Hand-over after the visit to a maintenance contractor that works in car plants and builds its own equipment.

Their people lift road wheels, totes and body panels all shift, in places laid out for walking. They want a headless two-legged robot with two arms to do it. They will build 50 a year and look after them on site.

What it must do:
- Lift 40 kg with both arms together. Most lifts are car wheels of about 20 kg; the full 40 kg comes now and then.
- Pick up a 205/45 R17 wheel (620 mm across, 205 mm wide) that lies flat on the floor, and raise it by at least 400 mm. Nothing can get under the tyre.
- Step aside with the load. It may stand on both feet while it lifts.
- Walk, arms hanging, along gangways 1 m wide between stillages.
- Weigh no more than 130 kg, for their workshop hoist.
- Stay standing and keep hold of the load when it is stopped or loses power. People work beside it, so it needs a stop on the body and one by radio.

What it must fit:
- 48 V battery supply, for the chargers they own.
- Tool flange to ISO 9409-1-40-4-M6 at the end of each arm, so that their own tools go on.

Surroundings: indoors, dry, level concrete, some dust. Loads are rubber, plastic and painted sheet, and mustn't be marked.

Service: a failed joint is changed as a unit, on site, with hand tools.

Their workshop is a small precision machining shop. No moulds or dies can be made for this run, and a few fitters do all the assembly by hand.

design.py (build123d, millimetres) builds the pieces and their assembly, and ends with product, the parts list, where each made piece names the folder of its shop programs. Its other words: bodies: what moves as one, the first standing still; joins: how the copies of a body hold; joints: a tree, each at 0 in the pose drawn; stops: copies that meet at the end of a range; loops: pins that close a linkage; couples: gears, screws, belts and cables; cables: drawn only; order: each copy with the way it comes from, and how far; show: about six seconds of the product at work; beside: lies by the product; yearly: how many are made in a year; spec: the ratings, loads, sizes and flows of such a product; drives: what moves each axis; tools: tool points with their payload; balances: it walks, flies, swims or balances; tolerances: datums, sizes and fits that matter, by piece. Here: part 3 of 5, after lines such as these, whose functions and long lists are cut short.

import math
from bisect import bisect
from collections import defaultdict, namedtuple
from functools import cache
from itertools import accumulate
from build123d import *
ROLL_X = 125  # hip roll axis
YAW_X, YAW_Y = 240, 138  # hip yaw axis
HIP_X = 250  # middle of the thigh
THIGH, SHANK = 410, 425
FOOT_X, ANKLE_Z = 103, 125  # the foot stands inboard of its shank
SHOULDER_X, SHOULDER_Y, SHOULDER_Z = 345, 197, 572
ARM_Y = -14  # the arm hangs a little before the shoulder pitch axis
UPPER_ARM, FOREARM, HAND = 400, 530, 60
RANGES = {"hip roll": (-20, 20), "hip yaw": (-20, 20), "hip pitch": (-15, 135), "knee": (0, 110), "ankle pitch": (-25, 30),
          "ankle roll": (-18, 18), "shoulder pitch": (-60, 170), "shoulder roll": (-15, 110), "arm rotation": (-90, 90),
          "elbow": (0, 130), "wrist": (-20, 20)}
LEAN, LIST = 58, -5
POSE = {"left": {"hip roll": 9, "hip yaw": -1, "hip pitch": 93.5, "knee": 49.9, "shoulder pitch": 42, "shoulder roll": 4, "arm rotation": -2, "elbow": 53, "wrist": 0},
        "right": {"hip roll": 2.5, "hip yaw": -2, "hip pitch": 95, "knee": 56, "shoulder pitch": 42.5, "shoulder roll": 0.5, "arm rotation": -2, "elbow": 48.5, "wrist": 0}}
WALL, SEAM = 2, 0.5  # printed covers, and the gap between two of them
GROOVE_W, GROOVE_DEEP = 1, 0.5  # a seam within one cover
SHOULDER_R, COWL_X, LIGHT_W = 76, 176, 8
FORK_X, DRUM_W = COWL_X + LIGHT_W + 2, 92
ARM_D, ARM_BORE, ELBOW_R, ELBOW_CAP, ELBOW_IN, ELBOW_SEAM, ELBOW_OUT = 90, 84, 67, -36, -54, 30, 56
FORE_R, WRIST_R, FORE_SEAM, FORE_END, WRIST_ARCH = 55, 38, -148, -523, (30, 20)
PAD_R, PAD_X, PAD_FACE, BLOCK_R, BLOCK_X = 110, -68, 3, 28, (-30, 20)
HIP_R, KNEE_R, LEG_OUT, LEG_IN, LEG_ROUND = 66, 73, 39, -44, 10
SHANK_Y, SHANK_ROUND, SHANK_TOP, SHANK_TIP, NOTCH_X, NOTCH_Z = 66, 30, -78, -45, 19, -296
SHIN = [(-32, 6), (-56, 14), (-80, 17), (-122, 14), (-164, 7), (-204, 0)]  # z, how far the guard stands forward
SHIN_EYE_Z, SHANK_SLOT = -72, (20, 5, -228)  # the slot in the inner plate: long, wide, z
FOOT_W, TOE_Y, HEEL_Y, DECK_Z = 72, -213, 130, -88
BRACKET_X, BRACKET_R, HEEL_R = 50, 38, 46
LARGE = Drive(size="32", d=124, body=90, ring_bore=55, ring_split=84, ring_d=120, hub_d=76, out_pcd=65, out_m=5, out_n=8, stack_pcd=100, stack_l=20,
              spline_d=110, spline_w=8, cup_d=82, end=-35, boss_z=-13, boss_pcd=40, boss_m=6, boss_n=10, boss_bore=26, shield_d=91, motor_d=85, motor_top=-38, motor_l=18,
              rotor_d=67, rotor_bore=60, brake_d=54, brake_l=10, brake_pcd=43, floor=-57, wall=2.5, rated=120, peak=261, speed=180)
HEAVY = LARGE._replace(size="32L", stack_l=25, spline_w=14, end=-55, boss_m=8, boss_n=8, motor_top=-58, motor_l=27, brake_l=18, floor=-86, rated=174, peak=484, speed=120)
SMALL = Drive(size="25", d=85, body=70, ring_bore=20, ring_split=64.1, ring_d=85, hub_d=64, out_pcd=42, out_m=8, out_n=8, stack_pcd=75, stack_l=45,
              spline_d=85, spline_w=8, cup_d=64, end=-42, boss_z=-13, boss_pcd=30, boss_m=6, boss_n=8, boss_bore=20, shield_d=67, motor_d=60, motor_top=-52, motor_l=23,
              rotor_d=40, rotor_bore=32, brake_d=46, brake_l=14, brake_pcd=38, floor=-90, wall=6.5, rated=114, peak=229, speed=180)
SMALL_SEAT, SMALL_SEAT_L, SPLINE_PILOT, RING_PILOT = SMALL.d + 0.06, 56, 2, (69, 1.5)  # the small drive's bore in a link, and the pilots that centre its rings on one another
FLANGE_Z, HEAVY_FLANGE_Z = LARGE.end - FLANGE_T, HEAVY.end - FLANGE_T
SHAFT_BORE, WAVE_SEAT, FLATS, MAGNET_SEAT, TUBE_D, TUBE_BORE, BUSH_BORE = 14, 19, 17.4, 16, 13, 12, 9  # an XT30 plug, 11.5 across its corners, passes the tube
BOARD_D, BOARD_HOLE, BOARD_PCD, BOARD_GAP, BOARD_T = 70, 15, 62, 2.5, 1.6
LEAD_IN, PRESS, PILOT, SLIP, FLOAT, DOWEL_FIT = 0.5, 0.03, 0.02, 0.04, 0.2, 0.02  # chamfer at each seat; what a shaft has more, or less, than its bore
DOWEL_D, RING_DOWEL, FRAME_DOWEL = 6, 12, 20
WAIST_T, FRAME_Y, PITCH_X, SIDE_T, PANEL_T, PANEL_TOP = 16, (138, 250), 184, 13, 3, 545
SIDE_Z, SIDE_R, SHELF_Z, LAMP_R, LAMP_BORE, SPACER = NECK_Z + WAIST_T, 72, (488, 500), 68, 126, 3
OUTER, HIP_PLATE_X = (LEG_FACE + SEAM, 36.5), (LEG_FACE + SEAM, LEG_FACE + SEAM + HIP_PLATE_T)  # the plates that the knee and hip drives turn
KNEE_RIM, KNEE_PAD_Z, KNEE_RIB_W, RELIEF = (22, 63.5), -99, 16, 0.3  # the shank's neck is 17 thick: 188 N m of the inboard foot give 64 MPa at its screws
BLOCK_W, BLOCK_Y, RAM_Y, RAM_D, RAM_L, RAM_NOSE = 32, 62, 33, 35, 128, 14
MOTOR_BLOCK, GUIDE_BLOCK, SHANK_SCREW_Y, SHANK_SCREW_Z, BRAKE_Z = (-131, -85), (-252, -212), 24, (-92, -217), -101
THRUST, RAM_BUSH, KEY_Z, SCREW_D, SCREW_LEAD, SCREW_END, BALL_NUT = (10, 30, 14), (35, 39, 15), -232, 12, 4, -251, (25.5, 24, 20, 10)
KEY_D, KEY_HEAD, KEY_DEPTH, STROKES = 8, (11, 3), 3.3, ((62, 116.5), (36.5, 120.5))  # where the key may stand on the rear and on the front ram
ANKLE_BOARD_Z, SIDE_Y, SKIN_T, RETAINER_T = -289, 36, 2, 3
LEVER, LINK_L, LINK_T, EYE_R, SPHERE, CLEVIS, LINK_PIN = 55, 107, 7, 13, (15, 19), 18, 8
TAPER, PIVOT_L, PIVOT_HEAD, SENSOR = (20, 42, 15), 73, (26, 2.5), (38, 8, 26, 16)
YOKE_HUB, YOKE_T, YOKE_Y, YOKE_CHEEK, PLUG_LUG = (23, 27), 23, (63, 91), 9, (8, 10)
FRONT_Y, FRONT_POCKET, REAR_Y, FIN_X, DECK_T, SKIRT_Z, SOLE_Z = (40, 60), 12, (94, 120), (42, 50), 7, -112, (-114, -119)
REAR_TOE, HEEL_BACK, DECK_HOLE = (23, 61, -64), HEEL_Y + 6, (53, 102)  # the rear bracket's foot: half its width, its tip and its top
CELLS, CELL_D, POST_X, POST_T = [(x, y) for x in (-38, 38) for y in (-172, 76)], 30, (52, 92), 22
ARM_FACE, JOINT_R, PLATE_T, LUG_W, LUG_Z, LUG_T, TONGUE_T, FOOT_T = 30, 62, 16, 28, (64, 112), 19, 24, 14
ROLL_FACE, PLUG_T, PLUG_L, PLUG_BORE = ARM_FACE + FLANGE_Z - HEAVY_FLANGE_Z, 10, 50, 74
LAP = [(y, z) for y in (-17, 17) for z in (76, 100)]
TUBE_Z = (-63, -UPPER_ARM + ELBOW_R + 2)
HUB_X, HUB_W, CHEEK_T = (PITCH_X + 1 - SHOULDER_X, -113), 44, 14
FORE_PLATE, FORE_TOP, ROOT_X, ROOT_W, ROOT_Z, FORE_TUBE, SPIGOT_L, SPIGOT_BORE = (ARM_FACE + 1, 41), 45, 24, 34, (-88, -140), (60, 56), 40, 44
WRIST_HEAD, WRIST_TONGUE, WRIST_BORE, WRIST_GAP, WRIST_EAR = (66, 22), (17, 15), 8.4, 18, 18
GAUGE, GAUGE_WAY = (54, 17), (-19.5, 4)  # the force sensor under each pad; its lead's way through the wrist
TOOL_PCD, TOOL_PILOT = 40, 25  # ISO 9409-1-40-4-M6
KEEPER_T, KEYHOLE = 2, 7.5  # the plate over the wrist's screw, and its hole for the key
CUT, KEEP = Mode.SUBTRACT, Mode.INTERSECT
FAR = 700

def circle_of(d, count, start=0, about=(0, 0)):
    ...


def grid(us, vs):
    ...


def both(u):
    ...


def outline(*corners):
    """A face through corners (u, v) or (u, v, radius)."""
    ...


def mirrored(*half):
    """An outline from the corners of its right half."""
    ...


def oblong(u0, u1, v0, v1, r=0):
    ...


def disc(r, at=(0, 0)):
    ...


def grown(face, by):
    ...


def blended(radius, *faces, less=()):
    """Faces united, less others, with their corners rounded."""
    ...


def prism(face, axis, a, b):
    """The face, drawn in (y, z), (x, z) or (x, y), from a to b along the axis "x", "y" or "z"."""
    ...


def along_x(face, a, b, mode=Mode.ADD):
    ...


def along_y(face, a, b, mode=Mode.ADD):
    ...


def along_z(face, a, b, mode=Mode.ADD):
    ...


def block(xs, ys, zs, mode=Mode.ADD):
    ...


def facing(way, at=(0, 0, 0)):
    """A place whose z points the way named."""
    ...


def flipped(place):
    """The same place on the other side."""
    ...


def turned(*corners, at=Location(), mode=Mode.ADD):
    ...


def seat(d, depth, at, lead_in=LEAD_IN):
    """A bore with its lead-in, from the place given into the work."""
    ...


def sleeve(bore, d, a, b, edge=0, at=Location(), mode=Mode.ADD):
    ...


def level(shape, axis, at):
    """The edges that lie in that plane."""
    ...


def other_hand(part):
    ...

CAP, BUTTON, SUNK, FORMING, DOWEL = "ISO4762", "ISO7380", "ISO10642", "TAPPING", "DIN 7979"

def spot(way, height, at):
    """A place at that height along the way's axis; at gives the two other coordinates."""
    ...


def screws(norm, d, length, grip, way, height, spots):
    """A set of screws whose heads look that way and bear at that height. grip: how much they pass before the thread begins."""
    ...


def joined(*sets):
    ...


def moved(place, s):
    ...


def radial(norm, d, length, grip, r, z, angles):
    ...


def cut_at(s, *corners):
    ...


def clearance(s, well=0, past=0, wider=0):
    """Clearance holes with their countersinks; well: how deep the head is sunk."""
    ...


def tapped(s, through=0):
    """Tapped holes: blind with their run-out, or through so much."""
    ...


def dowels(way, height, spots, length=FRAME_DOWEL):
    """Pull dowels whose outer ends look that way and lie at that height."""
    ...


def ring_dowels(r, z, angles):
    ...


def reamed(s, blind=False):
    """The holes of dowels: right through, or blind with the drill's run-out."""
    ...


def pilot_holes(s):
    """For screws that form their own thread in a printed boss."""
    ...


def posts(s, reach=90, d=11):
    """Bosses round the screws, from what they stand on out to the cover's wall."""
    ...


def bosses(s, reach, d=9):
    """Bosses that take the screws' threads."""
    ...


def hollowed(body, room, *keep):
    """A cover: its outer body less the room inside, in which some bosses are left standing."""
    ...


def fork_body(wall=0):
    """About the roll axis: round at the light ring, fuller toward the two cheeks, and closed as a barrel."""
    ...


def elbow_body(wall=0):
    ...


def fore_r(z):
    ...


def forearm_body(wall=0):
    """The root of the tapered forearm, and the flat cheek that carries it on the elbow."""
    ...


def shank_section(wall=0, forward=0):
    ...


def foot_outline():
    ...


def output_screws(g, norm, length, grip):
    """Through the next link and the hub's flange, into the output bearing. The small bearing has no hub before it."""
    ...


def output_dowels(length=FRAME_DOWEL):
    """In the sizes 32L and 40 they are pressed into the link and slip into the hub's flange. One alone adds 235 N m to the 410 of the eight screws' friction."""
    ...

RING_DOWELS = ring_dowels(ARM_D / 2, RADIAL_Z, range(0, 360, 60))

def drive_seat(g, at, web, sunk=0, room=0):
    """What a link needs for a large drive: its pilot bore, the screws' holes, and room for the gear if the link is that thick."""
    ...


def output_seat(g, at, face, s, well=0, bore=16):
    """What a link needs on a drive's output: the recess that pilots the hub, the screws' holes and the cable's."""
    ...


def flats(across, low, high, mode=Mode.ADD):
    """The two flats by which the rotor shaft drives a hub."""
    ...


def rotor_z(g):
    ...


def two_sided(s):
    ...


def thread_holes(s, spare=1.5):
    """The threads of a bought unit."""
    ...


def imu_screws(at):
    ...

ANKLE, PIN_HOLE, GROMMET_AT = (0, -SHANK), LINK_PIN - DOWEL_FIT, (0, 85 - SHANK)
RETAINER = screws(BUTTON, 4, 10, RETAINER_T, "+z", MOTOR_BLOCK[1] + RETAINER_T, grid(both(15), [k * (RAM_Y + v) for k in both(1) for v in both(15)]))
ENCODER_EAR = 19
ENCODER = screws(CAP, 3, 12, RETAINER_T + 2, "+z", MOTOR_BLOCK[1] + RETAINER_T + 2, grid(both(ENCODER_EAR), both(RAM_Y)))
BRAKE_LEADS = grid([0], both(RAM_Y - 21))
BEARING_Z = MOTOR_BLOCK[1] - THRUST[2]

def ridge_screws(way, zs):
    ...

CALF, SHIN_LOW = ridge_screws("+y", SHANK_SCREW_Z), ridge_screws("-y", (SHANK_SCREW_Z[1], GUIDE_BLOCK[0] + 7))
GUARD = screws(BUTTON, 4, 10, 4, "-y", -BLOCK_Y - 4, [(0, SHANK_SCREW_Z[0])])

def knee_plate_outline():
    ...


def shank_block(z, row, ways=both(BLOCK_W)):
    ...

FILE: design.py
@cache
def make_guide_block():
    with BuildPart() as p:
        shank_block(GUIDE_BLOCK, 1)
        for y in both(RAM_Y):
            for way, z in zip(("-z", "+z"), GUIDE_BLOCK):
                seat(RAM_BUSH[1], RAM_BUSH[2], spot(way, z, (0, y)))
            along_z(disc(RAM_D / 2 + 0.3, (0, y)), *GUIDE_BLOCK, CUT)
        for way in ("+y", "-y"):
            tapped(ridge_screws(way, (SHANK_SCREW_Z[1], GUIDE_BLOCK[0] + 7)), through=12)
        for k in both(1):  # the rams' keys
            along_y(disc(KEY_D / 2, (0, KEY_Z)), k * RAM_Y, k * FAR, CUT)
            along_y(disc(KEY_HEAD[0] / 2 + 0.5, (0, KEY_Z)), k * (BLOCK_Y - KEY_HEAD[1]), k * FAR, CUT)
    return p.part


def retainer_outline():
    with BuildSketch() as s:
        add(oblong(*both(KNEE_RIM[0] - 0.2), -RAM_Y - 22, RAM_Y + 22, 8))
        add([*(disc(12, (0, y)) for y in both(RAM_Y)), *(oblong(x - 16, x + 16, -10, 10, 1) for x in both(BLOCK_W))], mode=CUT)
    return s.sketch


@cache
def make_retainer():
    with BuildPart() as p:
        along_z(retainer_outline(), MOTOR_BLOCK[1], MOTOR_BLOCK[1] + RETAINER_T)
        for at in BRAKE_LEADS:
            along_z(disc(2, at), -FAR, 0, CUT)
        clearance(RETAINER)
        clearance(ENCODER)
    return p.part


@cache
def make_ball_screw():
    """With its ends as ordered: a land for the rotor, the journal, an M10 x 0.75 thread and a stub for the encoder."""
    top, r = MOTOR_BLOCK[1], SCREW_D / 2
    with BuildPart() as p:
        turned((0, SCREW_END), (r, SCREW_END, -1), (r, BEARING_Z), (THRUST[0] / 2, BEARING_Z), (THRUST[0] / 2, top + 6.5), (3, top + 6.5), (3, top + 9.5), (0, top + 9.5))
    return p.part


@cache
def make_ball_nut():
    d, long, thread, nose = BALL_NUT
    with BuildPart() as p:
        turned((SCREW_D / 2 + 0.05, RAM_L), (d / 2, RAM_L), (d / 2, RAM_L - long), (thread / 2, RAM_L - long), (thread / 2, RAM_L - long - nose, -0.5), (SCREW_D / 2 + 0.05, RAM_L - long - nose))
    return p.part


def rotor_hub_section(g):
    r, bore, nose, (low, high) = (g.rotor_bore - SLIP) / 2, (SCREW_D + 2 * SLIP) / 2, (WAVE_SEAT - FLOAT) / 2, rotor_z(g)
    return [(bore, low - 1, -0.3), (r + 1, low - 1), (r + 1, low), (r, low), (r, high, -0.3), (nose, high), (nose, high + 6, -LEAD_IN), (bore, high + 6, -0.3)]


@cache
def make_rotor_hub(g):
    """The flats of its nose drive the brake's disc."""
    with BuildPart() as p:
        turned(*rotor_hub_section(g))
        flats(FLATS, rotor_z(g)[1], 0, CUT)
    return p.part


@cache
def make_screw_encoder():
    z = MOTOR_BLOCK[1] + RETAINER_T
    with BuildPart() as p:
        along_z(oblong(*both(ENCODER_EAR + 2.8), -5, 5, 2), z, z + 2)
        sleeve(0, 28, z, z + 9)
        sleeve(0, 23, z, z + 7.5, mode=CUT)
        for x in both(ENCODER_EAR):
            along_z(disc(1.7, (x, 0)), z, z + 2, CUT)
    return p.part


def ram_section():
    r, (d, long, thread, nose) = (RAM_D - 0.06) / 2, BALL_NUT
    return [(6.5, -RAM_NOSE), (r, -RAM_NOSE, -3), (r, RAM_L, -1), (d / 2 + 0.25, RAM_L, -LEAD_IN), (d / 2 + 0.25, RAM_L - long), (thread / 2, RAM_L - long),
            (thread / 2, RAM_L - long - nose - 2), (thread / 2 - 0.5, RAM_L - long - nose - 2), (thread / 2 - 0.5, 30), (6.5, 30)]


@cache
def make_ram():
    """About its link pin. The rear ram's key runs in the keyway at +y, the front one's in that at -y; their ends stop the stroke."""
    with BuildPart() as p:
        turned(*ram_section())
        block(both(CLEVIS / 2), both(FAR), (-FAR, EYE_R + 4), CUT)
        along_x(disc(PIN_HOLE / 2), -FAR, FAR, CUT)
        for k, (low, high) in zip((1, -1), STROKES):
            along_y(oblong(*both(KEY_D / 2 + 0.05), low - KEY_D / 2, high + KEY_D / 2, KEY_D / 2), k * (RAM_D / 2 - KEY_DEPTH), k * FAR, CUT)
    return p.part


def ram_key_section():
    r, (head, high) = (KEY_D + PRESS) / 2, KEY_HEAD
    end = RAM_Y + RAM_D / 2 - KEY_DEPTH + FLOAT - BLOCK_Y + high
    return [(2, high), (head / 2, high, -0.3), (head / 2, 0), (r, 0), (r, end, -0.4), (2, end)]


@cache
def make_ram_key():
    """Pressed in up to its head, it clears the keyway's floor by 0.2; an M4 screw draws it out again."""
    with BuildPart() as p:
        turned(*ram_key_section())
    return p.part


@cache
def make_ankle_link():
    with BuildPart() as p:
        along_x(blended(10, disc(EYE_R), disc(EYE_R, (0, -LINK_L)), oblong(-6, 6, -LINK_L, 0)), *both(LINK_T / 2))
        for z in (0, -LINK_L):
            seat(SPHERE[1] - PRESS, LINK_T, spot("+x", LINK_T / 2, (0, z)), 0.3)
    return p.part


@cache
def make_sphere(outer):
    """A spherical plain bearing with a wide inner ring, about x."""
    with BuildPart() as p:
        if outer:
            along_x(disc(SPHERE[1] / 2), *both(LINK_T / 2))
            Sphere(SPHERE[0] / 2 + 0.03, rotation=(0, 90, 0), mode=CUT)
        else:
            Sphere(SPHERE[0] / 2, rotation=(0, 90, 0))
            along_x(disc(4.8), *both(CLEVIS / 2 - 0.05))
            along_x(disc(LINK_PIN / 2), -FAR, FAR, CUT)
    return p.part


@cache
def make_dowel(d, length):
    with BuildPart() as p:
        turned((0, 0), (d / 2, 0, -d / 10), (d / 2, length, -d / 10), (0, length))
    return p.part


@cache
def make_pull_dowel(length):
    with BuildPart() as p:
        turned((0, -length), (DOWEL_D / 2, -length, -0.6), (DOWEL_D / 2, 0, -0.2), (2, 0), (2, -6), (0, -6))
    return p.part


def shank_cover(top, s, k):
    """The shank's round front (k = -1) or back, open at the ankle on its inner side."""
    low = -SHANK + SHANK_TIP + 15
    body = prism(shank_section(), "z", low, top)
    room = prism(shank_section(WALL), "z", low - 1, top - WALL if k > 0 else top + 1)
    if k > 0:
        body, room = body.fillet(7, level(body, "z", top)), room.fillet(7 - WALL, level(room, "z", top - WALL))
    hollowed(body, room, *posts(s, 20))
    along_x(outline((k * (SIDE_Y + 0.3), low), (k * (SHANK_Y + 1), low + 26, 25), (k * (SHANK_Y + 1), FAR), (k * (SIDE_Y + 0.3), FAR)), -FAR, FAR, KEEP)
    along_y(outline((NOTCH_X, -FAR), (NOTCH_X, NOTCH_Z, 18), (-18, NOTCH_Z, 12), (-LEG_OUT - 1, NOTCH_Z - 45), (-LEG_OUT - 1, -FAR)), -FAR, FAR, CUT)
    lobe, tip = NOTCH_Z - 12, NOTCH_Z - 40  # the inner wall ends blunt
    along_x(outline((0, tip), (k * 47, tip, 16), (k * BLOCK_Y, lobe), (k * FAR, lobe), (k * FAR, -FAR), (0, -FAR)), -FAR, -18, CUT)
    clearance(s)


@cache
def make_left_calf_cover():
    with BuildPart() as p:
        shank_cover(SHANK_TOP + 1, CALF, 1)
        along_z(oblong(-32, -22, 0, SIDE_Y + 10, 4), SHANK_TOP - 12, 0, CUT)  # the leg cable enters
        along_z(disc(15, (0, RAM_Y)), SHANK_TOP - 4, 0, CUT)  # for the screw's encoder
    return p.part


@cache
def make_right_calf_cover():
    return other_hand(make_left_calf_cover())


@cache
def make_left_shin_cover():
    with BuildPart() as p:
        shank_cover(SHIN[-1][0] - SEAM, SHIN_LOW, -1)
    return p.part


@cache
def make_right_shin_cover():
    return other_hand(make_left_shin_cover())


@cache
def make_left_shin_guard():
    bodies = [Solid.make_loft([Pos(0, 0, z + wall * ((z == SHIN[0][0]) - (z == SHIN[-1][0]))) * shank_section(wall, forward).outer_wire() for z, forward in SHIN]) for wall in (0, WALL)]
    with BuildPart() as p:
        hollowed(*bodies, *posts(GUARD, 40, 13))
        block(both(FAR), (-SIDE_Y - 0.3, FAR), both(FAR), CUT)
        along_x(grown(knee_plate_outline(), SEAM), OUTER[0] - SEAM, FAR, CUT)
        along_x(disc(KNEE_R + 1.5), -FAR, FAR, CUT)
        with BuildSketch(Plane.XY.offset(SHIN_EYE_Z)):  # the eye that guides a strap or cable
            add(outline((-14, -81), (-14, -92, 4), (14, -92, 4), (14, -81)))
            add(oblong(-10, 10, -89, -85, 1.5), mode=CUT)
        extrude(amount=4)
        clearance(GUARD, well=40)
    return p.part


@cache
def make_right_shin_guard():
    return other_hand(make_left_shin_guard())


# ================================================================ ankle and foot
PITCH_PIVOT, ROLL_PIVOT = facing("+x", (LEG_OUT - PIVOT_HEAD[1], 0, 0)), facing("-y", (-FOOT_X, FRONT_Y[1] - TAPER[2], 0))
PLUG_AT = Pos(-48, YOKE_Y[1] + PLUG_LUG[0] + 2, YOKE_T)
UNDER = DECK_Z - DECK_T
FRONT_FEET = screws(CAP, 6, 20, DECK_T, "-z", UNDER, grid((-38, -14, 14, 38), [sum(FRONT_Y) / 2]))
REAR_FEET = screws(CAP, 8, 20, DECK_T, "-z", UNDER, [*grid(both(14), [REAR_TOE[1] + 9]), *grid(both(20), [sum(REAR_Y) / 2])])
FRONT_DOWELS, REAR_DOWELS = (dowels("-z", UNDER, grid(both(x), [sum(y) / 2])) for x, y in ((26, FRONT_Y), (31, REAR_Y)))
FOOT_BOARD_AT = spot("-z", UNDER, (-24, -104))
FIN_FEET = screws(CAP, 4, 16, DECK_T, "-z", UNDER, grid([0], (-8, 26)))
POST_AT, POST_FEET = Pos(0, -LEVER, 0), screws(CAP, 8, 30, 15, "-z", DECK_Z - 15, grid((61, 82), [0]))
CELL_TOPS, CELL_FEET = screws(SUNK, 5, 12, DECK_T, "+z", DECK_Z, CELLS), screws(SUNK, 5, 12, SOLE_Z[0] - SOLE_Z[1], "-z", SOLE_Z[1], CELLS)
HEEL = two_sided(screws(SUNK, 3, 16, HEEL_R - BRACKET_R, "+x", HEEL_R, [(sum(REAR_Y) / 2, -50)]))
BRACKET_RING = screws(CAP, 4, 20, 0, "-y", FRONT_Y[0], circle_of(58, 6))  # spare threads round the bearing
FINS = [Pos(x, 0, 0) for x in both(sum(FIN_X) / 2)]


def pivot_pin_section(length):
    r, (head, high) = (TAPER[0] - 0.01) / 2, PIVOT_HEAD
    return [(5, high, -LEAD_IN), (head / 2, high, -LEAD_IN), (head / 2, 0), (r, 0), (r, -length, -1), (4, -length), (4, 20 - length), (3.4, 20 - length), (3.4, -20), (5, -20)]


@cache
def make_pivot_pin(length):
    with BuildPart() as p:
        turned(*pivot_pin_section(length))
    return p.part


@cache
def make_left_yoke():
    """Crosses the two ankle axes: the shank pivots on its hub, the foot on the end of its arm. The foot's plug stands on a lug, clear of the twisted section."""
    w, (near, far), (half, r), end, (x, y, _) = CLEVIS / 2 + YOKE_CHEEK, YOKE_Y, YOKE_HUB, -FOOT_X - 22, PLUG_AT.position
    lug, lug_t = PLUG_LUG
    with BuildPart() as p:
        along_z(outline((w, 0), (w, far, 20), (end, far, 4), (end, near, 4), (-half, near, 18), (-half, 0)), *both(YOKE_T))
        along_x(blended(6.5, disc(r), oblong(0, LEVER, *both(YOKE_T))) & oblong(-r, r + 10, -r, r), -half, w)
        along_x(disc(r), -half, half)
        along_z(blended(0, disc(lug, (x, y)), outline((x - lug - 7, far - 1), (x - lug - 7, far), (x - lug, far, 6.5), (x - lug, y), (x + lug, y), (x + lug, far, 6.5),
                                                      (x + lug + 7, far), (x + lug + 7, far - 1))), YOKE_T - lug_t, YOKE_T)
        for way, k in (("+x", 1), ("-x", -1)):
            seat(TAPER[1] - PRESS, TAPER[2], spot(way, k * half, (0, 0)))
        along_x(disc(SENSOR[0] / 2), -half, half, CUT)
        along_z(oblong(*both(CLEVIS / 2), LEVER - 27, LEVER + 16, 6.5), -FAR, FAR, CUT)
        along_x(disc(PIN_HOLE / 2, (LEVER, 0)), -half - 14, w, CUT)
        seat(TAPER[0], far - near, spot("-y", near, (-FOOT_X, 0)))
        along_z(disc(1.6, (-1, 0)), 0, FAR, CUT)  # the encoder's lead
        add(PLUG_AT * prism(disc(4), "z", -lug_t, 0), mode=CUT)
    return p.part


@cache
def make_right_yoke():
    return other_hand(make_left_yoke())


@cache
def make_plug():
    """The foot's connector."""
    with BuildPart() as p:
        turned((0, -10), (4, -10, -0.5), (4, 0), (7, 0), (7, 12, -1), (5, 12), (5, 16), (6.5, 16), (6.5, 26, -1.5), (0, 26))
    return p.part


@cache
def make_front_bracket():
    with BuildPart() as p:
        along_y(mirrored((BRACKET_R, BRACKET_R, BRACKET_R), (BRACKET_R, -5, 7), (BRACKET_X, -15, 8), (BRACKET_X, DECK_Z)), *FRONT_Y)
        seat(TAPER[1] - PRESS, TAPER[2], spot("+y", FRONT_Y[1], (0, 0)))
        along_y(disc(SENSOR[0] / 2), *FRONT_Y, CUT)
        along_y(oblong(-38, 38, -62, -32, 6), FRONT_Y[0], FRONT_Y[0] + FRONT_POCKET, CUT)
        tapped(FRONT_FEET)
        reamed(FRONT_DOWELS, blind=True)
        tapped(BRACKET_RING, through=FRONT_Y[1] - FRONT_Y[0])
    return p.part


def arch(r):
    return mirrored((r, r, r), (r, DECK_Z))


@cache
def make_rear_bracket():
    """Its foot reaches forward under the yoke, against the bearings' lift and thrust: 4 kN a screw at a laden toe-off."""
    half, tip, top = REAR_TOE
    with BuildPart() as p:
        along_y(arch(BRACKET_R), *REAR_Y)
        along_z(mirrored((half, tip, 6), (half, REAR_Y[0], 8), (half + 9, REAR_Y[0]), (half + 9, REAR_Y[1])), DECK_Z, top)
        seat(TAPER[1] - PRESS, TAPER[2], spot("-y", REAR_Y[0], (0, 0)))
        along_y(disc(SENSOR[0] / 2), *REAR_Y, CUT)
        along_y(oblong(5 - half, half - 5, top, -29, 8), *REAR_Y, CUT)  # cable way
        tapped(REAR_FEET)
        reamed(REAR_DOWELS, blind=True)
        tapped(HEEL)
    return p.part


@cache
def make_heel_cover():
    bodies = []
    for wall in (0, WALL):
        body = prism(mirrored((HEEL_R - wall, HEEL_R - 4 - wall, HEEL_R - wall), (HEEL_R - wall, DECK_Z + SEAM - wall)), "y", REAR_Y[0] - 1.5 - wall, HEEL_BACK - wall)
        bodies.append(body.fillet(6 - wall, [e for e in level(body, "y", HEEL_BACK - wall) if e.center().Z > DECK_Z + 5]))
    with BuildPart() as p:
        hollowed(*bodies, *posts(HEEL, 20))
        clearance(HEEL)
    return p.part


@cache
def make_fin():
    half = (FIN_X[1] - FIN_X[0]) / 2
    with BuildPart() as p:
        along_x(outline((FRONT_Y[0], DECK_Z), (FRONT_Y[0], -15), (26, -15, 8), (-18, -78, 70), (-115, -82, 3), (-115, DECK_Z)), -half, half)
        along_x(outline((32, -68, 3.5), (32, -22, 3.5), (0, -68, 3.5)), -half, half, CUT)
        tapped(FIN_FEET)
    return p.part


@cache
def make_post():
    """The front link pushes on it, outboard of the roll axis."""
    w, gap, top = CLEVIS / 2 + 7, CLEVIS / 2, POST_T / 2
    with BuildPart() as p:
        along_y(outline((POST_X[0], DECK_Z), (POST_X[1], DECK_Z), (POST_X[1], -64, 20), (FOOT_X + w, -26, 12), (FOOT_X + w, top), (FOOT_X + gap, top), (FOOT_X + gap, -EYE_R - 5, 4.5),
                        (FOOT_X - gap, -EYE_R - 5, 4.5), (FOOT_X - gap, top), (FOOT_X - w, top), (FOOT_X - w, -28, 12), (POST_X[0], -62, 8)), -top, top)
        along_x(mirrored((top, -FAR), (top, top, top)), 0, FAR, KEEP)
        along_x(disc(PIN_HOLE / 2), 0, FAR, CUT)
        tapped(POST_FEET)
    return p.part


@cache
def make_left_foot_plate():
    with BuildSketch() as s:
        add([foot_outline(), oblong(0, POST_X[1] + 2, -LEVER - 17, -LEVER + 17)])
        fillet([v for v in s.vertices() if abs(abs(v.Y + LEVER) - 17) < 0.01], 9)
    with BuildPart() as p:
        along_z(s.sketch, SKIRT_Z, DECK_Z)
        along_z(foot_outline(), DECK_Z, DECK_Z + 7)  # the rim round the toes
        along_z(grown(foot_outline(), -5), DECK_Z, FAR, CUT)
        block(both(FAR), (-LEVER - 28, FAR), (DECK_Z, FAR), CUT)
        for k, rib in ((-1, 3), (1, 16)):  # the cross rib is wide under the post
            along_z(outline((k * 3, -LEVER - rib, 9), (k * 68, -LEVER - rib, 9), (k * 68, TOE_Y + 4, 41), (k * 3, TOE_Y + 4, 9)), -FAR, UNDER, CUT)
            along_z(outline((k * 3, -LEVER + rib, 9), (k * 68, -LEVER + rib, 9), (k * 68, 30, 100), (k * 56.5, HEEL_Y - 4, 10), (k * 3, HEEL_Y - 4, 9)), -FAR, UNDER, CUT)
        for y in (-172, 76):  # the load cells' leads cross the rib
            block(both(12), (y - 6, y + 6), (-FAR, UNDER - 9), CUT)
        along_z(disc(4, DECK_HOLE), UNDER, FAR, CUT)
        for x in both(30):
            block((x - 6, x + 6), (-LEVER - 26, -LEVER + 26), (-FAR, UNDER - 9), CUT)
        for s in (FRONT_FEET, REAR_FEET, CELL_TOPS, *(moved(at, FIN_FEET) for at in FINS)):
            clearance(s)
        clearance(moved(POST_AT, POST_FEET), well=9)
        reamed(joined(FRONT_DOWELS, REAR_DOWELS))
        tapped(imu_screws(FOOT_BOARD_AT), through=DECK_T)
    return p.part


@cache
def make_right_foot_plate():
    return other_hand(make_left_foot_plate())


@cache
def make_load_cell():
    high = UNDER - SOLE_Z[0]
    with BuildPart() as p:
        turned((2.5, 0), (CELL_D / 2, 0), (CELL_D / 2, high - 3), (7, high - 3), (7, high), (2.5, high), (2.5, high - 7), (0, high - 7), (0, 9), (2.5, 9))
    return p.part


def sole_plate_outline():
    return foot_outline().cut(*(oblong(*sorted((k * 7, k * 53)), *ys, 12) for k in both(1) for ys in ((-144, -54), (-42, 48)))).face()


@cache
def make_sole_plate():
    with BuildPart() as p:
        along_z(sole_plate_outline(), *SOLE_Z)
        clearance(CELL_FEET)
    return p.part


@cache
def make_sole():
    with BuildPart() as p:
        along_z(grown(foot_outline(), -1), -ANKLE_Z, SOLE_Z[1])
        for at in CELLS:  # the sole plate's screws come out through it
            along_z(disc(6.5, at), -FAR, 0, CUT)
    return p.part


# ================================================================ shoulder
# The roll joint and the elbow share their pieces. These are drawn as the elbow stands: the drive along x, the lug up.
ROLL_JOINT = Plane((0, 0, 0), x_dir=(0, 1, 0), z_dir=(0, 0, -1)).location
JOINT_AT, JOINT_X = facing("+x", (ARM_FACE, 0, 0)), (ARM_FACE + FLANGE_Z - PLATE_T, ARM_FACE + FLANGE_Z)
FORK_PITCH_AT, FORK_ROLL_AT = facing("+x", (PITCH_X - SHOULDER_X, 0, 0)), facing("+y", (0, ARM_Y + ROLL_FACE, 0))
DRUM_AT = facing("+x", (ROLL_FACE, 0, 0))
HUB_OUT = moved(FORK_PITCH_AT, output_screws(LARGE, CAP, 30, 17))
CHEEK_OUT = moved(FORK_ROLL_AT, output_screws(HEAVY, CAP, 25, 12))
CHEEK_KEYS = moved(FORK_ROLL_AT, output_dowels())
CHEEK_Y = HUB_W + CHEEK_T
CHEEK_LAP = screws(SUNK, 8, 30, CHEEK_T, "+y", CHEEK_Y, grid((HUB_X[0] + 13, HUB_X[1] - 12), both(31)))
FORK_BACK = screws(BUTTON, 3, 10, 3, "+y", CHEEK_Y + 3, grid([-95], both(26)))
FORK_SEAM = screws(FORMING, 2.9, 13, 3, "+y", ARM_Y + 3, grid([-125], both(65)))
LAP_SCREWS = screws(CAP, 8, 40, TONGUE_T, "+x", JOINT_X[1] + TONGUE_T, LAP)
BAND = screws(BUTTON, 3, 16, 8, "-x", JOINT_X[0] - 8, grid(both(56), [0]))
ELBOW_CAP_SCREWS = screws(BUTTON, 3, 25, 17, "-x", JOINT_X[0] - 17, grid(both(56), [0]))
TURN_AT = facing("-z", (0, 0, LUG_Z[1] + FOOT_T + 1))  # the arm rotation drive, seen from the elbow
TURN_IN_ARM = Pos(0, 0, -UPPER_ARM) * TURN_AT
TURN_OUT = moved(TURN_AT, output_screws(SMALL, CAP, 16, FOOT_T + 1 - 8))
TURN_OUT = TURN_OUT._replace(seats=[at for at in TURN_OUT.seats if abs(at.position.X) > TONGUE_T / 2])  # the tongue stands on four of the eight; the others carry 330 N m
PLUG_RING = joined(*(ring_dowels(ARM_D / 2, -LUG_Z[1] - z, range(start, 360, 60)) for z, start in ((PLUG_T / 2, 0), (PLUG_L - 7, 30))))
ARM_IMU = Pos(19.5, 0, LUG_Z[1] + PLUG_T) * Rot(0, 0, 90)


@cache
def make_shoulder_hub():
    with BuildPart() as p:
        along_x(outline((-HUB_W, -HUB_W, 16), (HUB_W, -HUB_W), (HUB_W, HUB_W), (-HUB_W, HUB_W, 16)), *HUB_X)
        output_seat(LARGE, FORK_PITCH_AT, 1, HUB_OUT, well=31)
        along_x(disc(22), HUB_X[0] + 12, 0, CUT)
        block((HUB_X[0] + HUB_OUT.grip - 1, 0), (-FAR, 19), both(FAR), CUT)
        tapped(CHEEK_LAP)
    return p.part


@cache
def make_shoulder_cheek():
    with BuildPart() as p:
        along_y(outline((HUB_X[0] + 2, -HUB_W, 4), (HUB_W, -HUB_W, HUB_W), (HUB_W, HUB_W, HUB_W), (HUB_X[0] + 2, HUB_W, 4)), HUB_W, CHEEK_Y)
        along_y(disc(HUB_W - 3), ARM_Y + ROLL_FACE + 1, HUB_W)
        output_seat(HEAVY, FORK_ROLL_AT, 1, CHEEK_OUT, well=10, bore=44)
        reamed(CHEEK_KEYS)
        along_y(oblong(-98, -60, -7, 7, 6.5), 0, FAR, CUT)  # cable way
        clearance(CHEEK_LAP)
        tapped(FORK_BACK, through=CHEEK_T)
    return p.part


def fork_cover(*keep):
    swing = math.radians(-RANGES["shoulder roll"][0])
    reach = (ARM_D / 2 + 1) / math.cos(swing)
    hollowed(fork_body(), fork_body(WALL), *keep)
    along_y(disc(SHOULDER_R + 1), ARM_Y - DRUM_W / 2 - 1, ARM_Y + DRUM_W / 2 + 1, CUT)
    block((-28, 0), (ARM_Y - DRUM_W / 2 - 1, ARM_Y + DRUM_W / 2 + 1), (0, FAR), CUT)  # its lip ends blunt
    along_y(outline((-reach, 0), (-reach - 100 * math.tan(swing), -100), (0, -100), (0, 0)), ARM_Y - DRUM_W / 2 - 1, ARM_Y + DRUM_W / 2 + 1, CUT)

@cache
def make_left_fork_front():
    with BuildPart() as p:
        fork_cover(*bosses(FORK_SEAM, 60, 10))
        block(both(FAR), (ARM_Y, FAR), both(FAR), CUT)
        pilot_holes(FORK_SEAM)
    return p.part


@cache
def make_right_fork_front():
    return other_hand(make_left_fork_front())


@cache
def make_left_fork_rear():
    with BuildPart() as p:
        fork_cover(*posts(FORK_SEAM), *posts(FORK_BACK))
        block(both(FAR), (-FAR, ARM_Y), both(FAR), CUT)
        clearance(FORK_SEAM, well=90)
        clearance(FORK_BACK, well=40)
    return p.part


@cache
def make_right_fork_rear():
    return other_hand(make_left_fork_rear())


@cache
def make_joint_plate():
    with BuildSketch() as s:
        add([disc(JOINT_R), oblong(-LUG_W, LUG_W, 0, LUG_Z[1])])
        fillet([v for v in s.vertices() if 0 < v.Y < JOINT_R and abs(v.X) < LUG_W + 1], 7)
    with BuildPart() as p:
        along_x(s.sketch, *JOINT_X)
        along_x(s.sketch & oblong(*both(FAR), JOINT_R - 8, FAR), JOINT_X[1] - LUG_T, JOINT_X[0])
        drive_seat(HEAVY, DRUM_AT, PLATE_T)
        along_x(oblong(-6.5, 6.5, 83, 106, 6), -FAR, FAR, CUT)  # cable way
        tapped(LAP_SCREWS, through=LUG_T)
        tapped(BAND, through=PLATE_T)
    return p.part


def tongue(d, thick):
    """A disc with the tongue that laps on a joint plate."""
    sleeve(0, d, LUG_Z[1], LUG_Z[1] + thick, LEAD_IN)
    block((JOINT_X[1], JOINT_X[1] + TONGUE_T), both(LUG_W), LUG_Z)
    along_x(oblong(-6.5, 6.5, 83, LUG_Z[1] - 1, 6), -FAR, 6.5, CUT)  # cable way
    along_z(disc(6.25), LUG_Z[1] - 8, FAR, CUT)
    clearance(LAP_SCREWS)


@cache
def make_arm_plug():
    with BuildPart() as p:
        tongue(SMALL.d - SLIP, PLUG_L)
        along_z(disc(PLUG_BORE / 2), LUG_Z[1] + PLUG_T, FAR, CUT)
        reamed(moved(ROLL_JOINT.inverse(), PLUG_RING), blind=True)
        tapped(imu_screws(ARM_IMU), through=PLUG_T)
    return p.part


@cache
def make_elbow_tongue():
    with BuildPart() as p:
        tongue(SMALL.d - 5, FOOT_T)
        output_seat(SMALL, TURN_AT, 1, TURN_OUT, bore=0)
        cut_at(TURN_OUT, (0, 8), (7, 8), (7, 0), (0, 0))  # close counterbores, clear of the tongue
    return p.part


def upper_arm_section():
    """Bored from above for the plug, and from below for the arm rotation drive."""
    r, bore, (top, low) = SMALL_SEAT / 2, ARM_BORE / 2, TUBE_Z
    plug, drive_end = -LUG_Z[1] - PLUG_L - 0.5, TURN_IN_ARM.position.Z + SMALL_SEAT_L + 0.5
    return [(ARM_D / 2, low), (ARM_D / 2, top), (r, top, -LEAD_IN), (r, plug), (bore, plug - 1), (bore, drive_end + 1), (r, drive_end), (r, low, -LEAD_IN)]


@cache
def make_upper_arm_tube():
    with BuildPart() as p:
        turned(*upper_arm_section())
        for s in (PLUG_RING, moved(TURN_IN_ARM, RING_DOWELS)):
            reamed(s)
    return p.part


def band_lugs(reach):
    for k in both(1):
        along_x(oblong(*sorted((k * 50, k * reach)), -6, 6, 2), JOINT_X[0] - BAND.grip, JOINT_X[0])
    clearance(BAND)


@cache
def make_drum_band():
    with BuildPart() as p:
        sleeve(2 * (SHOULDER_R - WALL), 2 * SHOULDER_R, *both(DRUM_W / 2), 1, at=facing("+x"))
        sleeve(2 * (SHOULDER_R - GROOVE_DEEP), FAR, *both(GROOVE_W / 2), at=facing("+x"), mode=CUT)
        along_z(disc(ARM_D / 2 + SEAM), 0, FAR, CUT)
        block(both(FAR), both(LUG_W + 1), (0, FAR), CUT)
        band_lugs(SHOULDER_R - 1)
    return p.part


# ================================================================ elbow, forearm and hand
ELBOW_VENT, ELBOW_NOTCH = (ELBOW_CAP + 3, ELBOW_CAP + 9, 8, 38), (ELBOW_CAP - 10, ELBOW_CAP + 2, 36, 40)  # each from x to x and from z to z
FORE_OUT = moved(JOINT_AT, output_screws(LARGE, SUNK, 25, FORE_TOP - ARM_FACE))
ROOT_LAP = screws(SUNK, 6, 30, FORE_PLATE[1] - ROOT_X, "+x", FORE_PLATE[1], grid(both(11), (ROOT_Z[0] - 19, ROOT_Z[1] + 9)))
WRIST_Z = -FOREARM + WRIST_GAP + WRIST_HEAD[1]  # the tube ends on the wrist plug's head
ROOT_RING, WRIST_RING = (radial(BUTTON, 5, 10, (FORE_TUBE[0] - FORE_TUBE[1]) / 2 + 0.1, FORE_TUBE[0] / 2, z, range(45, 360, 90)) for z in (ROOT_Z[1] - SPIGOT_L / 2, WRIST_Z + SPIGOT_L / 2))
ROOT_COVER = screws(BUTTON, 4, 12, 4, "+y", ROOT_W + 4, [(0, -122)])
CONE = radial(SUNK, 3, 12, fore_r(WRIST_Z - 11) - 0.5 - WRIST_HEAD[0] / 2, fore_r(WRIST_Z - 11) - 0.5, WRIST_Z - 11, (0, 180))
# The wrist is set for the work by hand: this screw draws the block's fork onto the tongue, and holds 65 N m against the 32 of the grip. Without it the hand comes off, so a keeper lets it turn loose, but not out.
WRIST_SCREW = screws(CAP, 8, 45, 4.5 + 2 * WRIST_TONGUE[1], "+y", WRIST_TONGUE[1] + 4.5, [(0, 0)])
WRIST_KEEPER = screws(BUTTON, 3, 8, KEEPER_T, "+y", BLOCK_R + KEEPER_T, grid(both(12.5), [0]))
PAD_AT = facing("-x", (BLOCK_X[0], 0, -HAND))
PAD_T = BLOCK_X[0] - PAD_X - PAD_FACE
GAUGE_SCREWS = screws(CAP, 6, 20, 10, "+z", 10, circle_of(TOOL_PCD, 4, 45))
TOOL_PIN = dowels("+z", 0, [(0, -TOOL_PCD / 2)], 7)._replace(d=DOWEL_D + DOWEL_FIT)  # the flange's dowel hole, 6 H7, below the pilot and clear of the sensor's lead
PAD_SCREWS = screws(SUNK, 6, 30, PAD_T - GAUGE[1], "+z", PAD_T, circle_of(TOOL_PCD, 4))


def neck(gap=0):
    return prism(disc(ARM_D / 2 + gap), "z", ELBOW_R - 22 - gap, FAR)


@cache
def make_left_elbow_shell():
    """With a vent slot at the back."""
    with BuildPart() as p:
        hollowed(elbow_body(), elbow_body(WALL))
        block((ELBOW_SEAM, FAR), both(FAR), both(FAR), CUT)
        add(prism(oblong(-FAR, FAR, -FAR, FAR), "x", -FAR, ELBOW_CAP).cut(neck()), mode=CUT)
        band_lugs(ELBOW_R - 1)
        along_y(oblong(*ELBOW_VENT, 2), ARM_D / 2, FAR, CUT)
    return p.part


@cache
def make_right_elbow_shell():
    return other_hand(make_left_elbow_shell())


@cache
def make_left_elbow_cap():
    """With a notch at the front, to lever it off."""
    with BuildPart() as p:
        hollowed(elbow_body(), elbow_body(WALL), *posts(ELBOW_CAP_SCREWS))
        block((ELBOW_CAP, FAR), both(FAR), both(FAR), CUT)
        add(neck(SEAM), mode=CUT)
        clearance(ELBOW_CAP_SCREWS, well=30)
        along_y(oblong(*ELBOW_NOTCH, 1.5), -FAR, -ARM_D / 2, CUT)
    return p.part


@cache
def make_right_elbow_cap():
    return other_hand(make_left_elbow_cap())


@cache
def make_forearm_plate():
    with BuildSketch() as s:
        add([disc(46), mirrored((42, 0), (23, ROOT_Z[1], 4))])
        fillet([v for v in s.vertices() if ROOT_Z[0] - 1 < v.Y < -1], 30)
    with BuildPart() as p:
        along_x(s.sketch, ROOT_X, FORE_TOP)
        along_y(outline((FORE_PLATE[0], FAR), (FORE_PLATE[0], -ELBOW_R - 2, 20), (ROOT_X, ROOT_Z[0] + 4), (ROOT_X, -FAR), (FORE_PLATE[1], -FAR), (FORE_PLATE[1], ROOT_Z[0] - 6, 20),
                        (FORE_TOP, ROOT_Z[0] + 10), (FORE_TOP, FAR)), -FAR, FAR, KEEP)  # it is cranked inward to the root, on long blends
        output_seat(LARGE, JOINT_AT, 1, FORE_OUT, bore=12)
        clearance(ROOT_LAP)
    return p.part


@cache
def make_forearm_root():
    r, low = FORE_TUBE[1] / 2, ROOT_Z[1] - SPIGOT_L
    with BuildPart() as p:
        along_z(outline((ROOT_X, -ROOT_W, 9), (ROOT_X, ROOT_W, 9), (-r, ROOT_W, 20), (-r, -ROOT_W, 20)), *ROOT_Z)
        turned((0, low), (r - 0.1, low, -1), (r - 0.1, ROOT_Z[1]), (0, ROOT_Z[1]))
        along_z(disc(SPIGOT_BORE / 2), low, ROOT_Z[1] - 4, CUT)
        along_z(oblong(-17, 5, -19, 19, 10.5), low, 0, CUT)
        along_z(oblong(-17, 5, *both(ROOT_W - 8), 10.5), ROOT_Z[1] + 6, 0, CUT)
        tapped(ROOT_LAP)
        tapped(ROOT_RING, through=10)
        tapped(ROOT_COVER, through=2 * ROOT_W)
    return p.part


@cache
def make_forearm_tube():
    with BuildPart() as p:
        sleeve(*FORE_TUBE[::-1], WRIST_Z, ROOT_Z[1])
        for s in (ROOT_RING, WRIST_RING):
            clearance(s, past=1)
    return p.part


@cache
def make_wrist_plug():
    r, (head, high), (eye, half) = FORE_TUBE[1] / 2 - 0.1, WRIST_HEAD, WRIST_TONGUE
    with BuildPart() as p:
        turned((0, WRIST_Z - high), (head / 2, WRIST_Z - high), (head / 2, WRIST_Z), (r, WRIST_Z), (r, WRIST_Z + SPIGOT_L, -1), (SPIGOT_BORE / 2, WRIST_Z + SPIGOT_L),
               (SPIGOT_BORE / 2, WRIST_Z - 6), (0, WRIST_Z - 6))
        along_y(mirrored((eye, WRIST_Z - high), (eye, -FOREARM - eye, eye)), *both(half - SLIP / 2))
        along_y(disc(WRIST_BORE / 2, (0, -FOREARM)), -FAR, FAR, CUT)
        along_z(disc(GAUGE_WAY[1] / 2, (GAUGE_WAY[0], 0)), WRIST_Z - high, WRIST_Z, CUT)
        tapped(WRIST_RING, through=10)
        tapped(CONE)
    return p.part


@cache
def make_left_forearm_cheek():
    with BuildPart() as p:
        hollowed(forearm_body(), forearm_body(WALL), *posts(ROOT_COVER, 40, 13))
        turned((fore_r(FORE_SEAM) - WALL - 2, FORE_SEAM - 6), (fore_r(FORE_SEAM - 6) - WALL - 0.3, FORE_SEAM - 6), (fore_r(FORE_SEAM) - WALL - 0.3, FORE_SEAM),
               (fore_r(FORE_SEAM) - 1, FORE_SEAM), (fore_r(FORE_SEAM) - 1, FORE_SEAM + 5), (fore_r(FORE_SEAM) - WALL - 2, FORE_SEAM + 2))  # the lip that centres the cone
        along_x(disc(ELBOW_R + 1), -FAR, ELBOW_SEAM + SEAM, CUT)
        upper_arm = prism(disc(ARM_D / 2 + 1), "z", 0, FAR).cut(prism(oblong(ELBOW_SEAM + SEAM, FAR, -FAR, FAR), "z", 0, ELBOW_R + 1))
        add(Rot(RANGES["elbow"][1], 0, 0) * upper_arm, mode=CUT)  # room for the upper arm
        add(Rot(RANGES["elbow"][1], 0, 0) * prism(disc(ARM_D / 2 + 1) & oblong(*both(FAR), -FAR, -9), "z", ELBOW_R - 3, FAR), mode=CUT)  # the wall ends blunt there
        clearance(ROOT_COVER, well=40)
    return p.part


@cache
def make_right_forearm_cheek():
    return other_hand(make_left_forearm_cheek())


@cache
def make_forearm_cone():
    top, seat_r, low = FORE_SEAM - 0.3, WRIST_HEAD[0] / 2 + 0.1, WRIST_Z - WRIST_HEAD[1] + 2
    with BuildPart() as p:
        turned((fore_r(top), top), (WRIST_R, FORE_END, 1), (WRIST_R - WALL, FORE_END), (fore_r(low) - WALL, low - 2), (seat_r, low), (seat_r, WRIST_Z - 2),
               (fore_r(WRIST_Z + 3) - WALL, WRIST_Z + 3), (fore_r(top) - WALL, top))
        along_y(mirrored((WRIST_ARCH[0], -FAR), (WRIST_ARCH[0], FORE_END - 1), (0, FORE_END + WRIST_ARCH[1], 15)), -FAR, FAR, CUT)  # its mouth is arched over the wrist's screw
        clearance(CONE, well=2)
    return p.part


@cache
def make_wrist_block():
    """Its two ears meet the wrist plug's head at the ends of the range."""
    swing = math.radians(RANGES["wrist"][1])
    top, low = (WRIST_GAP - WRIST_EAR * math.sin(swing)) / math.cos(swing), -WRIST_TONGUE[0] - 3
    with BuildPart() as p:
        along_x(mirrored((BLOCK_R, top), (BLOCK_R, -HAND - BLOCK_R, BLOCK_R)), *BLOCK_X)
        along_y(outline((BLOCK_X[0], -FAR), (BLOCK_X[1], -FAR), (BLOCK_X[1], -14, 20), (WRIST_EAR, -4, 20), (WRIST_EAR, top), (-WRIST_EAR, top), (-WRIST_EAR, -4, 8), (BLOCK_X[0], -14, 8)), -FAR, FAR, KEEP)
        along_x(oblong(*both(WRIST_TONGUE[1]), low - 3, FAR, 6.5), -FAR, FAR, CUT)
        clearance(WRIST_SCREW._replace(grip=5), well=9)
        tapped(WRIST_SCREW, through=BLOCK_R)
        tapped(WRIST_KEEPER)
        seat(TOOL_PILOT, 40, PAD_AT)  # ISO 9409-1-40-4-M6
        along_z(disc(GAUGE_WAY[1] / 2, (GAUGE_WAY[0] - 3, 0)), -HAND, 0, CUT)
        tapped(moved(PAD_AT, GAUGE_SCREWS))
        reamed(moved(PAD_AT, TOOL_PIN), blind=True)
    return p.part


@cache
def make_wrist_keeper():
    """The key passes it, and the head of the wrist's screw doesn't."""
    with BuildPart() as p:
        along_y(oblong(*both(17), *both(6.5), 5), BLOCK_R, BLOCK_R + KEEPER_T)
        along_y(disc(KEYHOLE / 2), 0, FAR, CUT)
        clearance(WRIST_KEEPER)
    return p.part


@cache
def make_pad_sensor():
    """It measures the squeeze and the weight that hangs on it, so the controller sees a load begin to slip. ISO 9409-1-40-4-M6 on both faces"""
    (d, high), pilot = GAUGE, TOOL_PILOT / 2
    with BuildPart() as p:
        turned((0, -4), (pilot - SLIP / 2, -4, -LEAD_IN), (pilot - SLIP / 2, 0), (d / 2, 0, -0.3), (d / 2, high, -0.3), (pilot, high, -LEAD_IN), (pilot, high - 5), (0, high - 5))
        clearance(GAUGE_SCREWS, well=high - GAUGE_SCREWS.grip)
        thread_holes(PAD_SCREWS)
    return p.part


def pad_section():
    pilot, (d, foot) = (TOOL_PILOT - SLIP) / 2, GAUGE
    return [(0, foot - 4), (pilot, foot - 4, -LEAD_IN), (pilot, foot), (d / 2, foot), (56, PAD_T - 6.5, 90), (PAD_R, PAD_T - 3, 2), (PAD_R, PAD_T), (0, PAD_T)]


@cache
def make_pad():
    with BuildPart() as p:
        turned(*pad_section())
        clearance(PAD_SCREWS)
    return p.part


@cache
def make_pad_face():
    """Natural rubber of 40 Shore A."""
    with BuildPart() as p:
        along_z(disc(PAD_R - 1), PAD_T, PAD_T + PAD_FACE)
    return p.part


SIDES = ("left", "right")
AXES = {  # joint: the link that it sits on, the link that it moves, its place on the first, its axis
    "hip roll": ("trunk", "hip", (ROLL_X, 0, 0), (0, 1, 0)),
    "hip yaw": ("hip", "yaw", (YAW_X - ROLL_X, YAW_Y, 0), (0, 0, 1)),
    "hip pitch": ("yaw", "thigh", (HIP_X - YAW_X, -YAW_Y, 0), (-1, 0, 0)),
    "knee": ("thigh", "shank", (0, 0, -THIGH), (1, 0, 0)),
    "ankle pitch": ("shank", "yoke", (0, 0, -SHANK), (-1, 0, 0)),
    "ankle roll": ("yoke", "foot", (-FOOT_X, 0, 0), (0, 1, 0)),
    "shoulder pitch": ("trunk", "fork", (SHOULDER_X, SHOULDER_Y, SHOULDER_Z), (-1, 0, 0)),
    "shoulder roll": ("fork", "arm", (0, ARM_Y, 0), (0, -1, 0)),
    "arm rotation": ("arm", "elbow", (0, 0, -UPPER_ARM), (0, 0, 1)),
    "elbow": ("elbow", "forearm", (0, 0, 0), (-1, 0, 0)),
    "wrist": ("forearm", "hand", (0, 0, -FOREARM), (0, 1, 0)),
}


def posed(side, angles, lean=LEAN, list_=LIST):
    """The links of one side about the middle of the hips, and all angles: the ankle's are those that lay the foot flat."""
    angles, links = dict(angles), {"trunk": Rot(0, list_ if side == "left" else -list_, 0) * Rot(lean, 0, 0)}
    for joint, (on, moves, at, axis) in AXES.items():
        up = Plane(links[on].inverse()).z_dir
        if joint == "ankle pitch":
            angles[joint] = math.degrees(math.atan2(up.Y, up.Z))
        if joint == "ankle roll":
            angles[joint] = math.degrees(math.atan2(up.X, up.Z))
        links[moves] = links[on] * Pos(*at) * Rot(*(angles[joint] * a for a in axis))
    return {name: place if side == "left" else flipped(place) for name, place in links.items()}, angles


def standing():
    """Each link's place with the soles on the floor and the ankles about the origin."""
    links = {side: posed(side, POSE[side])[0] for side in SIDES}
    a, b = (links[side]["foot"].position for side in SIDES)
    shift = Pos(-(a.X + b.X) / 2, -(a.Y + b.Y) / 2, ANKLE_Z - min(a.Z, b.Z))
    return {side: {name: shift * place for name, place in links[side].items()} for side in SIDES}


LINKS, ANGLES = standing(), {side: posed(side, POSE[side])[1] for side in SIDES}


# ================================================================ placing: every copy is put on a bench, in the order of assembly
PLACES, BODIES, JOINS, ORDER = defaultdict(list), defaultdict(list, trunk=[]), [], []
JOINTS, COUPLES, LOOPS, DRIVES, STOPS, TOOLS, LOADS, SCREWS = [], [], [], [], [], [], [], {}
WAYS = {s + a: tuple(k * (b == a) for b in "xyz") for s, k in (("+", 1), ("-", -1)) for a in "xyz"}
TURN = {"x": Rot(), "y": Rot(0, 0, 180), "z": Rot(0, 180, 0)}  # turns a piece that is symmetric across that axis into its other hand
THREADED = ("hip roll", "shoulder pitch", "shoulder roll", "arm rotation", "elbow")  # the limb's cores, or the pad sensor's lead, run through these drives' shafts


def numbers(v):
    return [round(c, 5) for c in v]


def out_of(place, k=1):
    return tuple(numbers(Plane(place).z_dir * k))


class Bench:
    """A group that is built aside. Places and ways are given for the left side, in the frame of the bench's link."""

    def __init__(self, name, side, link, frame=Location(), steps=None):
        self.name, self.side, self.link, self.frame, self.steps = name, side, link, frame, [] if steps is None else steps

    def on(self, link=None, side=None, frame=Location()):
        """The same bench, for pieces of another link, side or frame."""
        return Bench(self.name, side or self.side, link or self.link, frame, self.steps)

    def aside(self, name):
        return Bench(name, self.side, self.link, self.frame)

    def body(self, link=None):
        link = link or self.link
        return link if link in ("trunk", "wheel") else f"{self.side} {link}"

    def place(self, at=Location(), across="x"):
        return LINKS[self.side][self.link] * (self.frame * at if self.side == "left" else flipped(self.frame * at) * TURN[across])

    def point(self, at):
        return numbers(self.place(Pos(*at)).position)

    def way(self, way):
        return numbers(self.place(Pos(*WAYS.get(way, way))).position - self.place().position)

    def copy(self, piece, at=Location(), body=None, across="x"):
        piece = piece.format(self.side.capitalize())
        PLACES[piece].append(self.place(at, across))
        BODIES[self.body(body)].append(name := f"{piece}-{len(PLACES[piece])}")
        return name

    def step(self, copies, way, travel):
        """way: where it comes from, or a list of moves from its place outward."""
        step = {"put": list(copies)}
        if isinstance(way, list):
            step["path"] = [self.way(move) for move in way]
        elif way:
            step.update({"from": self.way(way), "travel": travel})
        self.steps.append(step)

    def put(self, piece, way=None, at=Location(), travel=150, body=None, across="x", **joins):
        """One copy; press= and glue= name what it is joined to."""
        name = self.copy(piece, at, body, across)
        self.step([name], way, travel)
        JOINS.extend([name, other, how] for how, other in joins.items())
        return name

    def unit(self, way, at, *parts, travel=150, how="press"):
        """The parts of a bought unit, in one step: each is (piece, body) or (piece, body, what it is joined to)."""
        names = [self.copy(part[0], at, part[1]) for part in parts]
        self.step(names, way, travel)
        JOINS.extend([name, part[2], how] for name, part in zip(names, parts) if part[2:])
        return names

    def screw(self, s, body=None, clear=5, aside=None):
        """aside: the move that brings the screws before their holes, where there is no straight way in."""
        size = f"{s.d:g}x{s.length:g}" if s.norm == FORMING else f"M{s.d:g}x{s.length:g}"
        piece = {CAP: "Cap screw", BUTTON: "Button screw", SUNK: "Countersunk screw", FORMING: "Forming screw"}[s.norm] + " " + size
        SCREWS[piece] = f"{s.norm} {size}"
        by_way = defaultdict(list)
        for place in s.seats:
            by_way[out_of(place)].append(self.copy(piece, place, body))
        for way, names in by_way.items():
            self.step(names, [tuple(c * (s.length + clear) for c in way), aside] if aside else way, s.length + clear)

    def dowel(self, s, *located, body=None):
        """Pull dowels, pressed into the pieces that they locate."""
        for place in s.seats:
            name = self.put(f"Dowel {s.d}x{s.length}", out_of(place), place, s.length + 10, body)
            JOINS.extend([name, other, "press"] for other in located)

    def fit(self, piece, way, *sets, **more):
        """A piece and the screws that hold it."""
        name = self.put(piece, way, **more)
        for s in sets:
            self.screw(s)
        return name

    def board(self, piece, at, s):
        """A circuit board on its spacers."""
        self.step([self.copy("Spacer", place * Pos(0, 0, -BOARD_T - SPACER)) for place in s.seats], out_of(at), 60)
        self.fit(piece, out_of(at), s, at=at, travel=100)

    def take(self, group, way=None, travel=200):
        ORDER.append({"group": f"{group.side} {group.name}", "steps": group.steps})
        self.step([f"@{group.side} {group.name}"], way, travel)

    def joint(self, name, kind, on, moves, at, axis, **more):
        axis = self.way(axis) if self.side == "left" or kind == "slide" else [-c for c in self.way(axis)]
        JOINTS.append({"name": f"{self.side} {name}", "type": kind, "on": self.body(on), "moves": self.body(moves), "at": self.point(at), "axis": axis, **more})
        return JOINTS[-1]["name"]


def last(piece):
    return f"{piece}-{len(PLACES[piece])}"
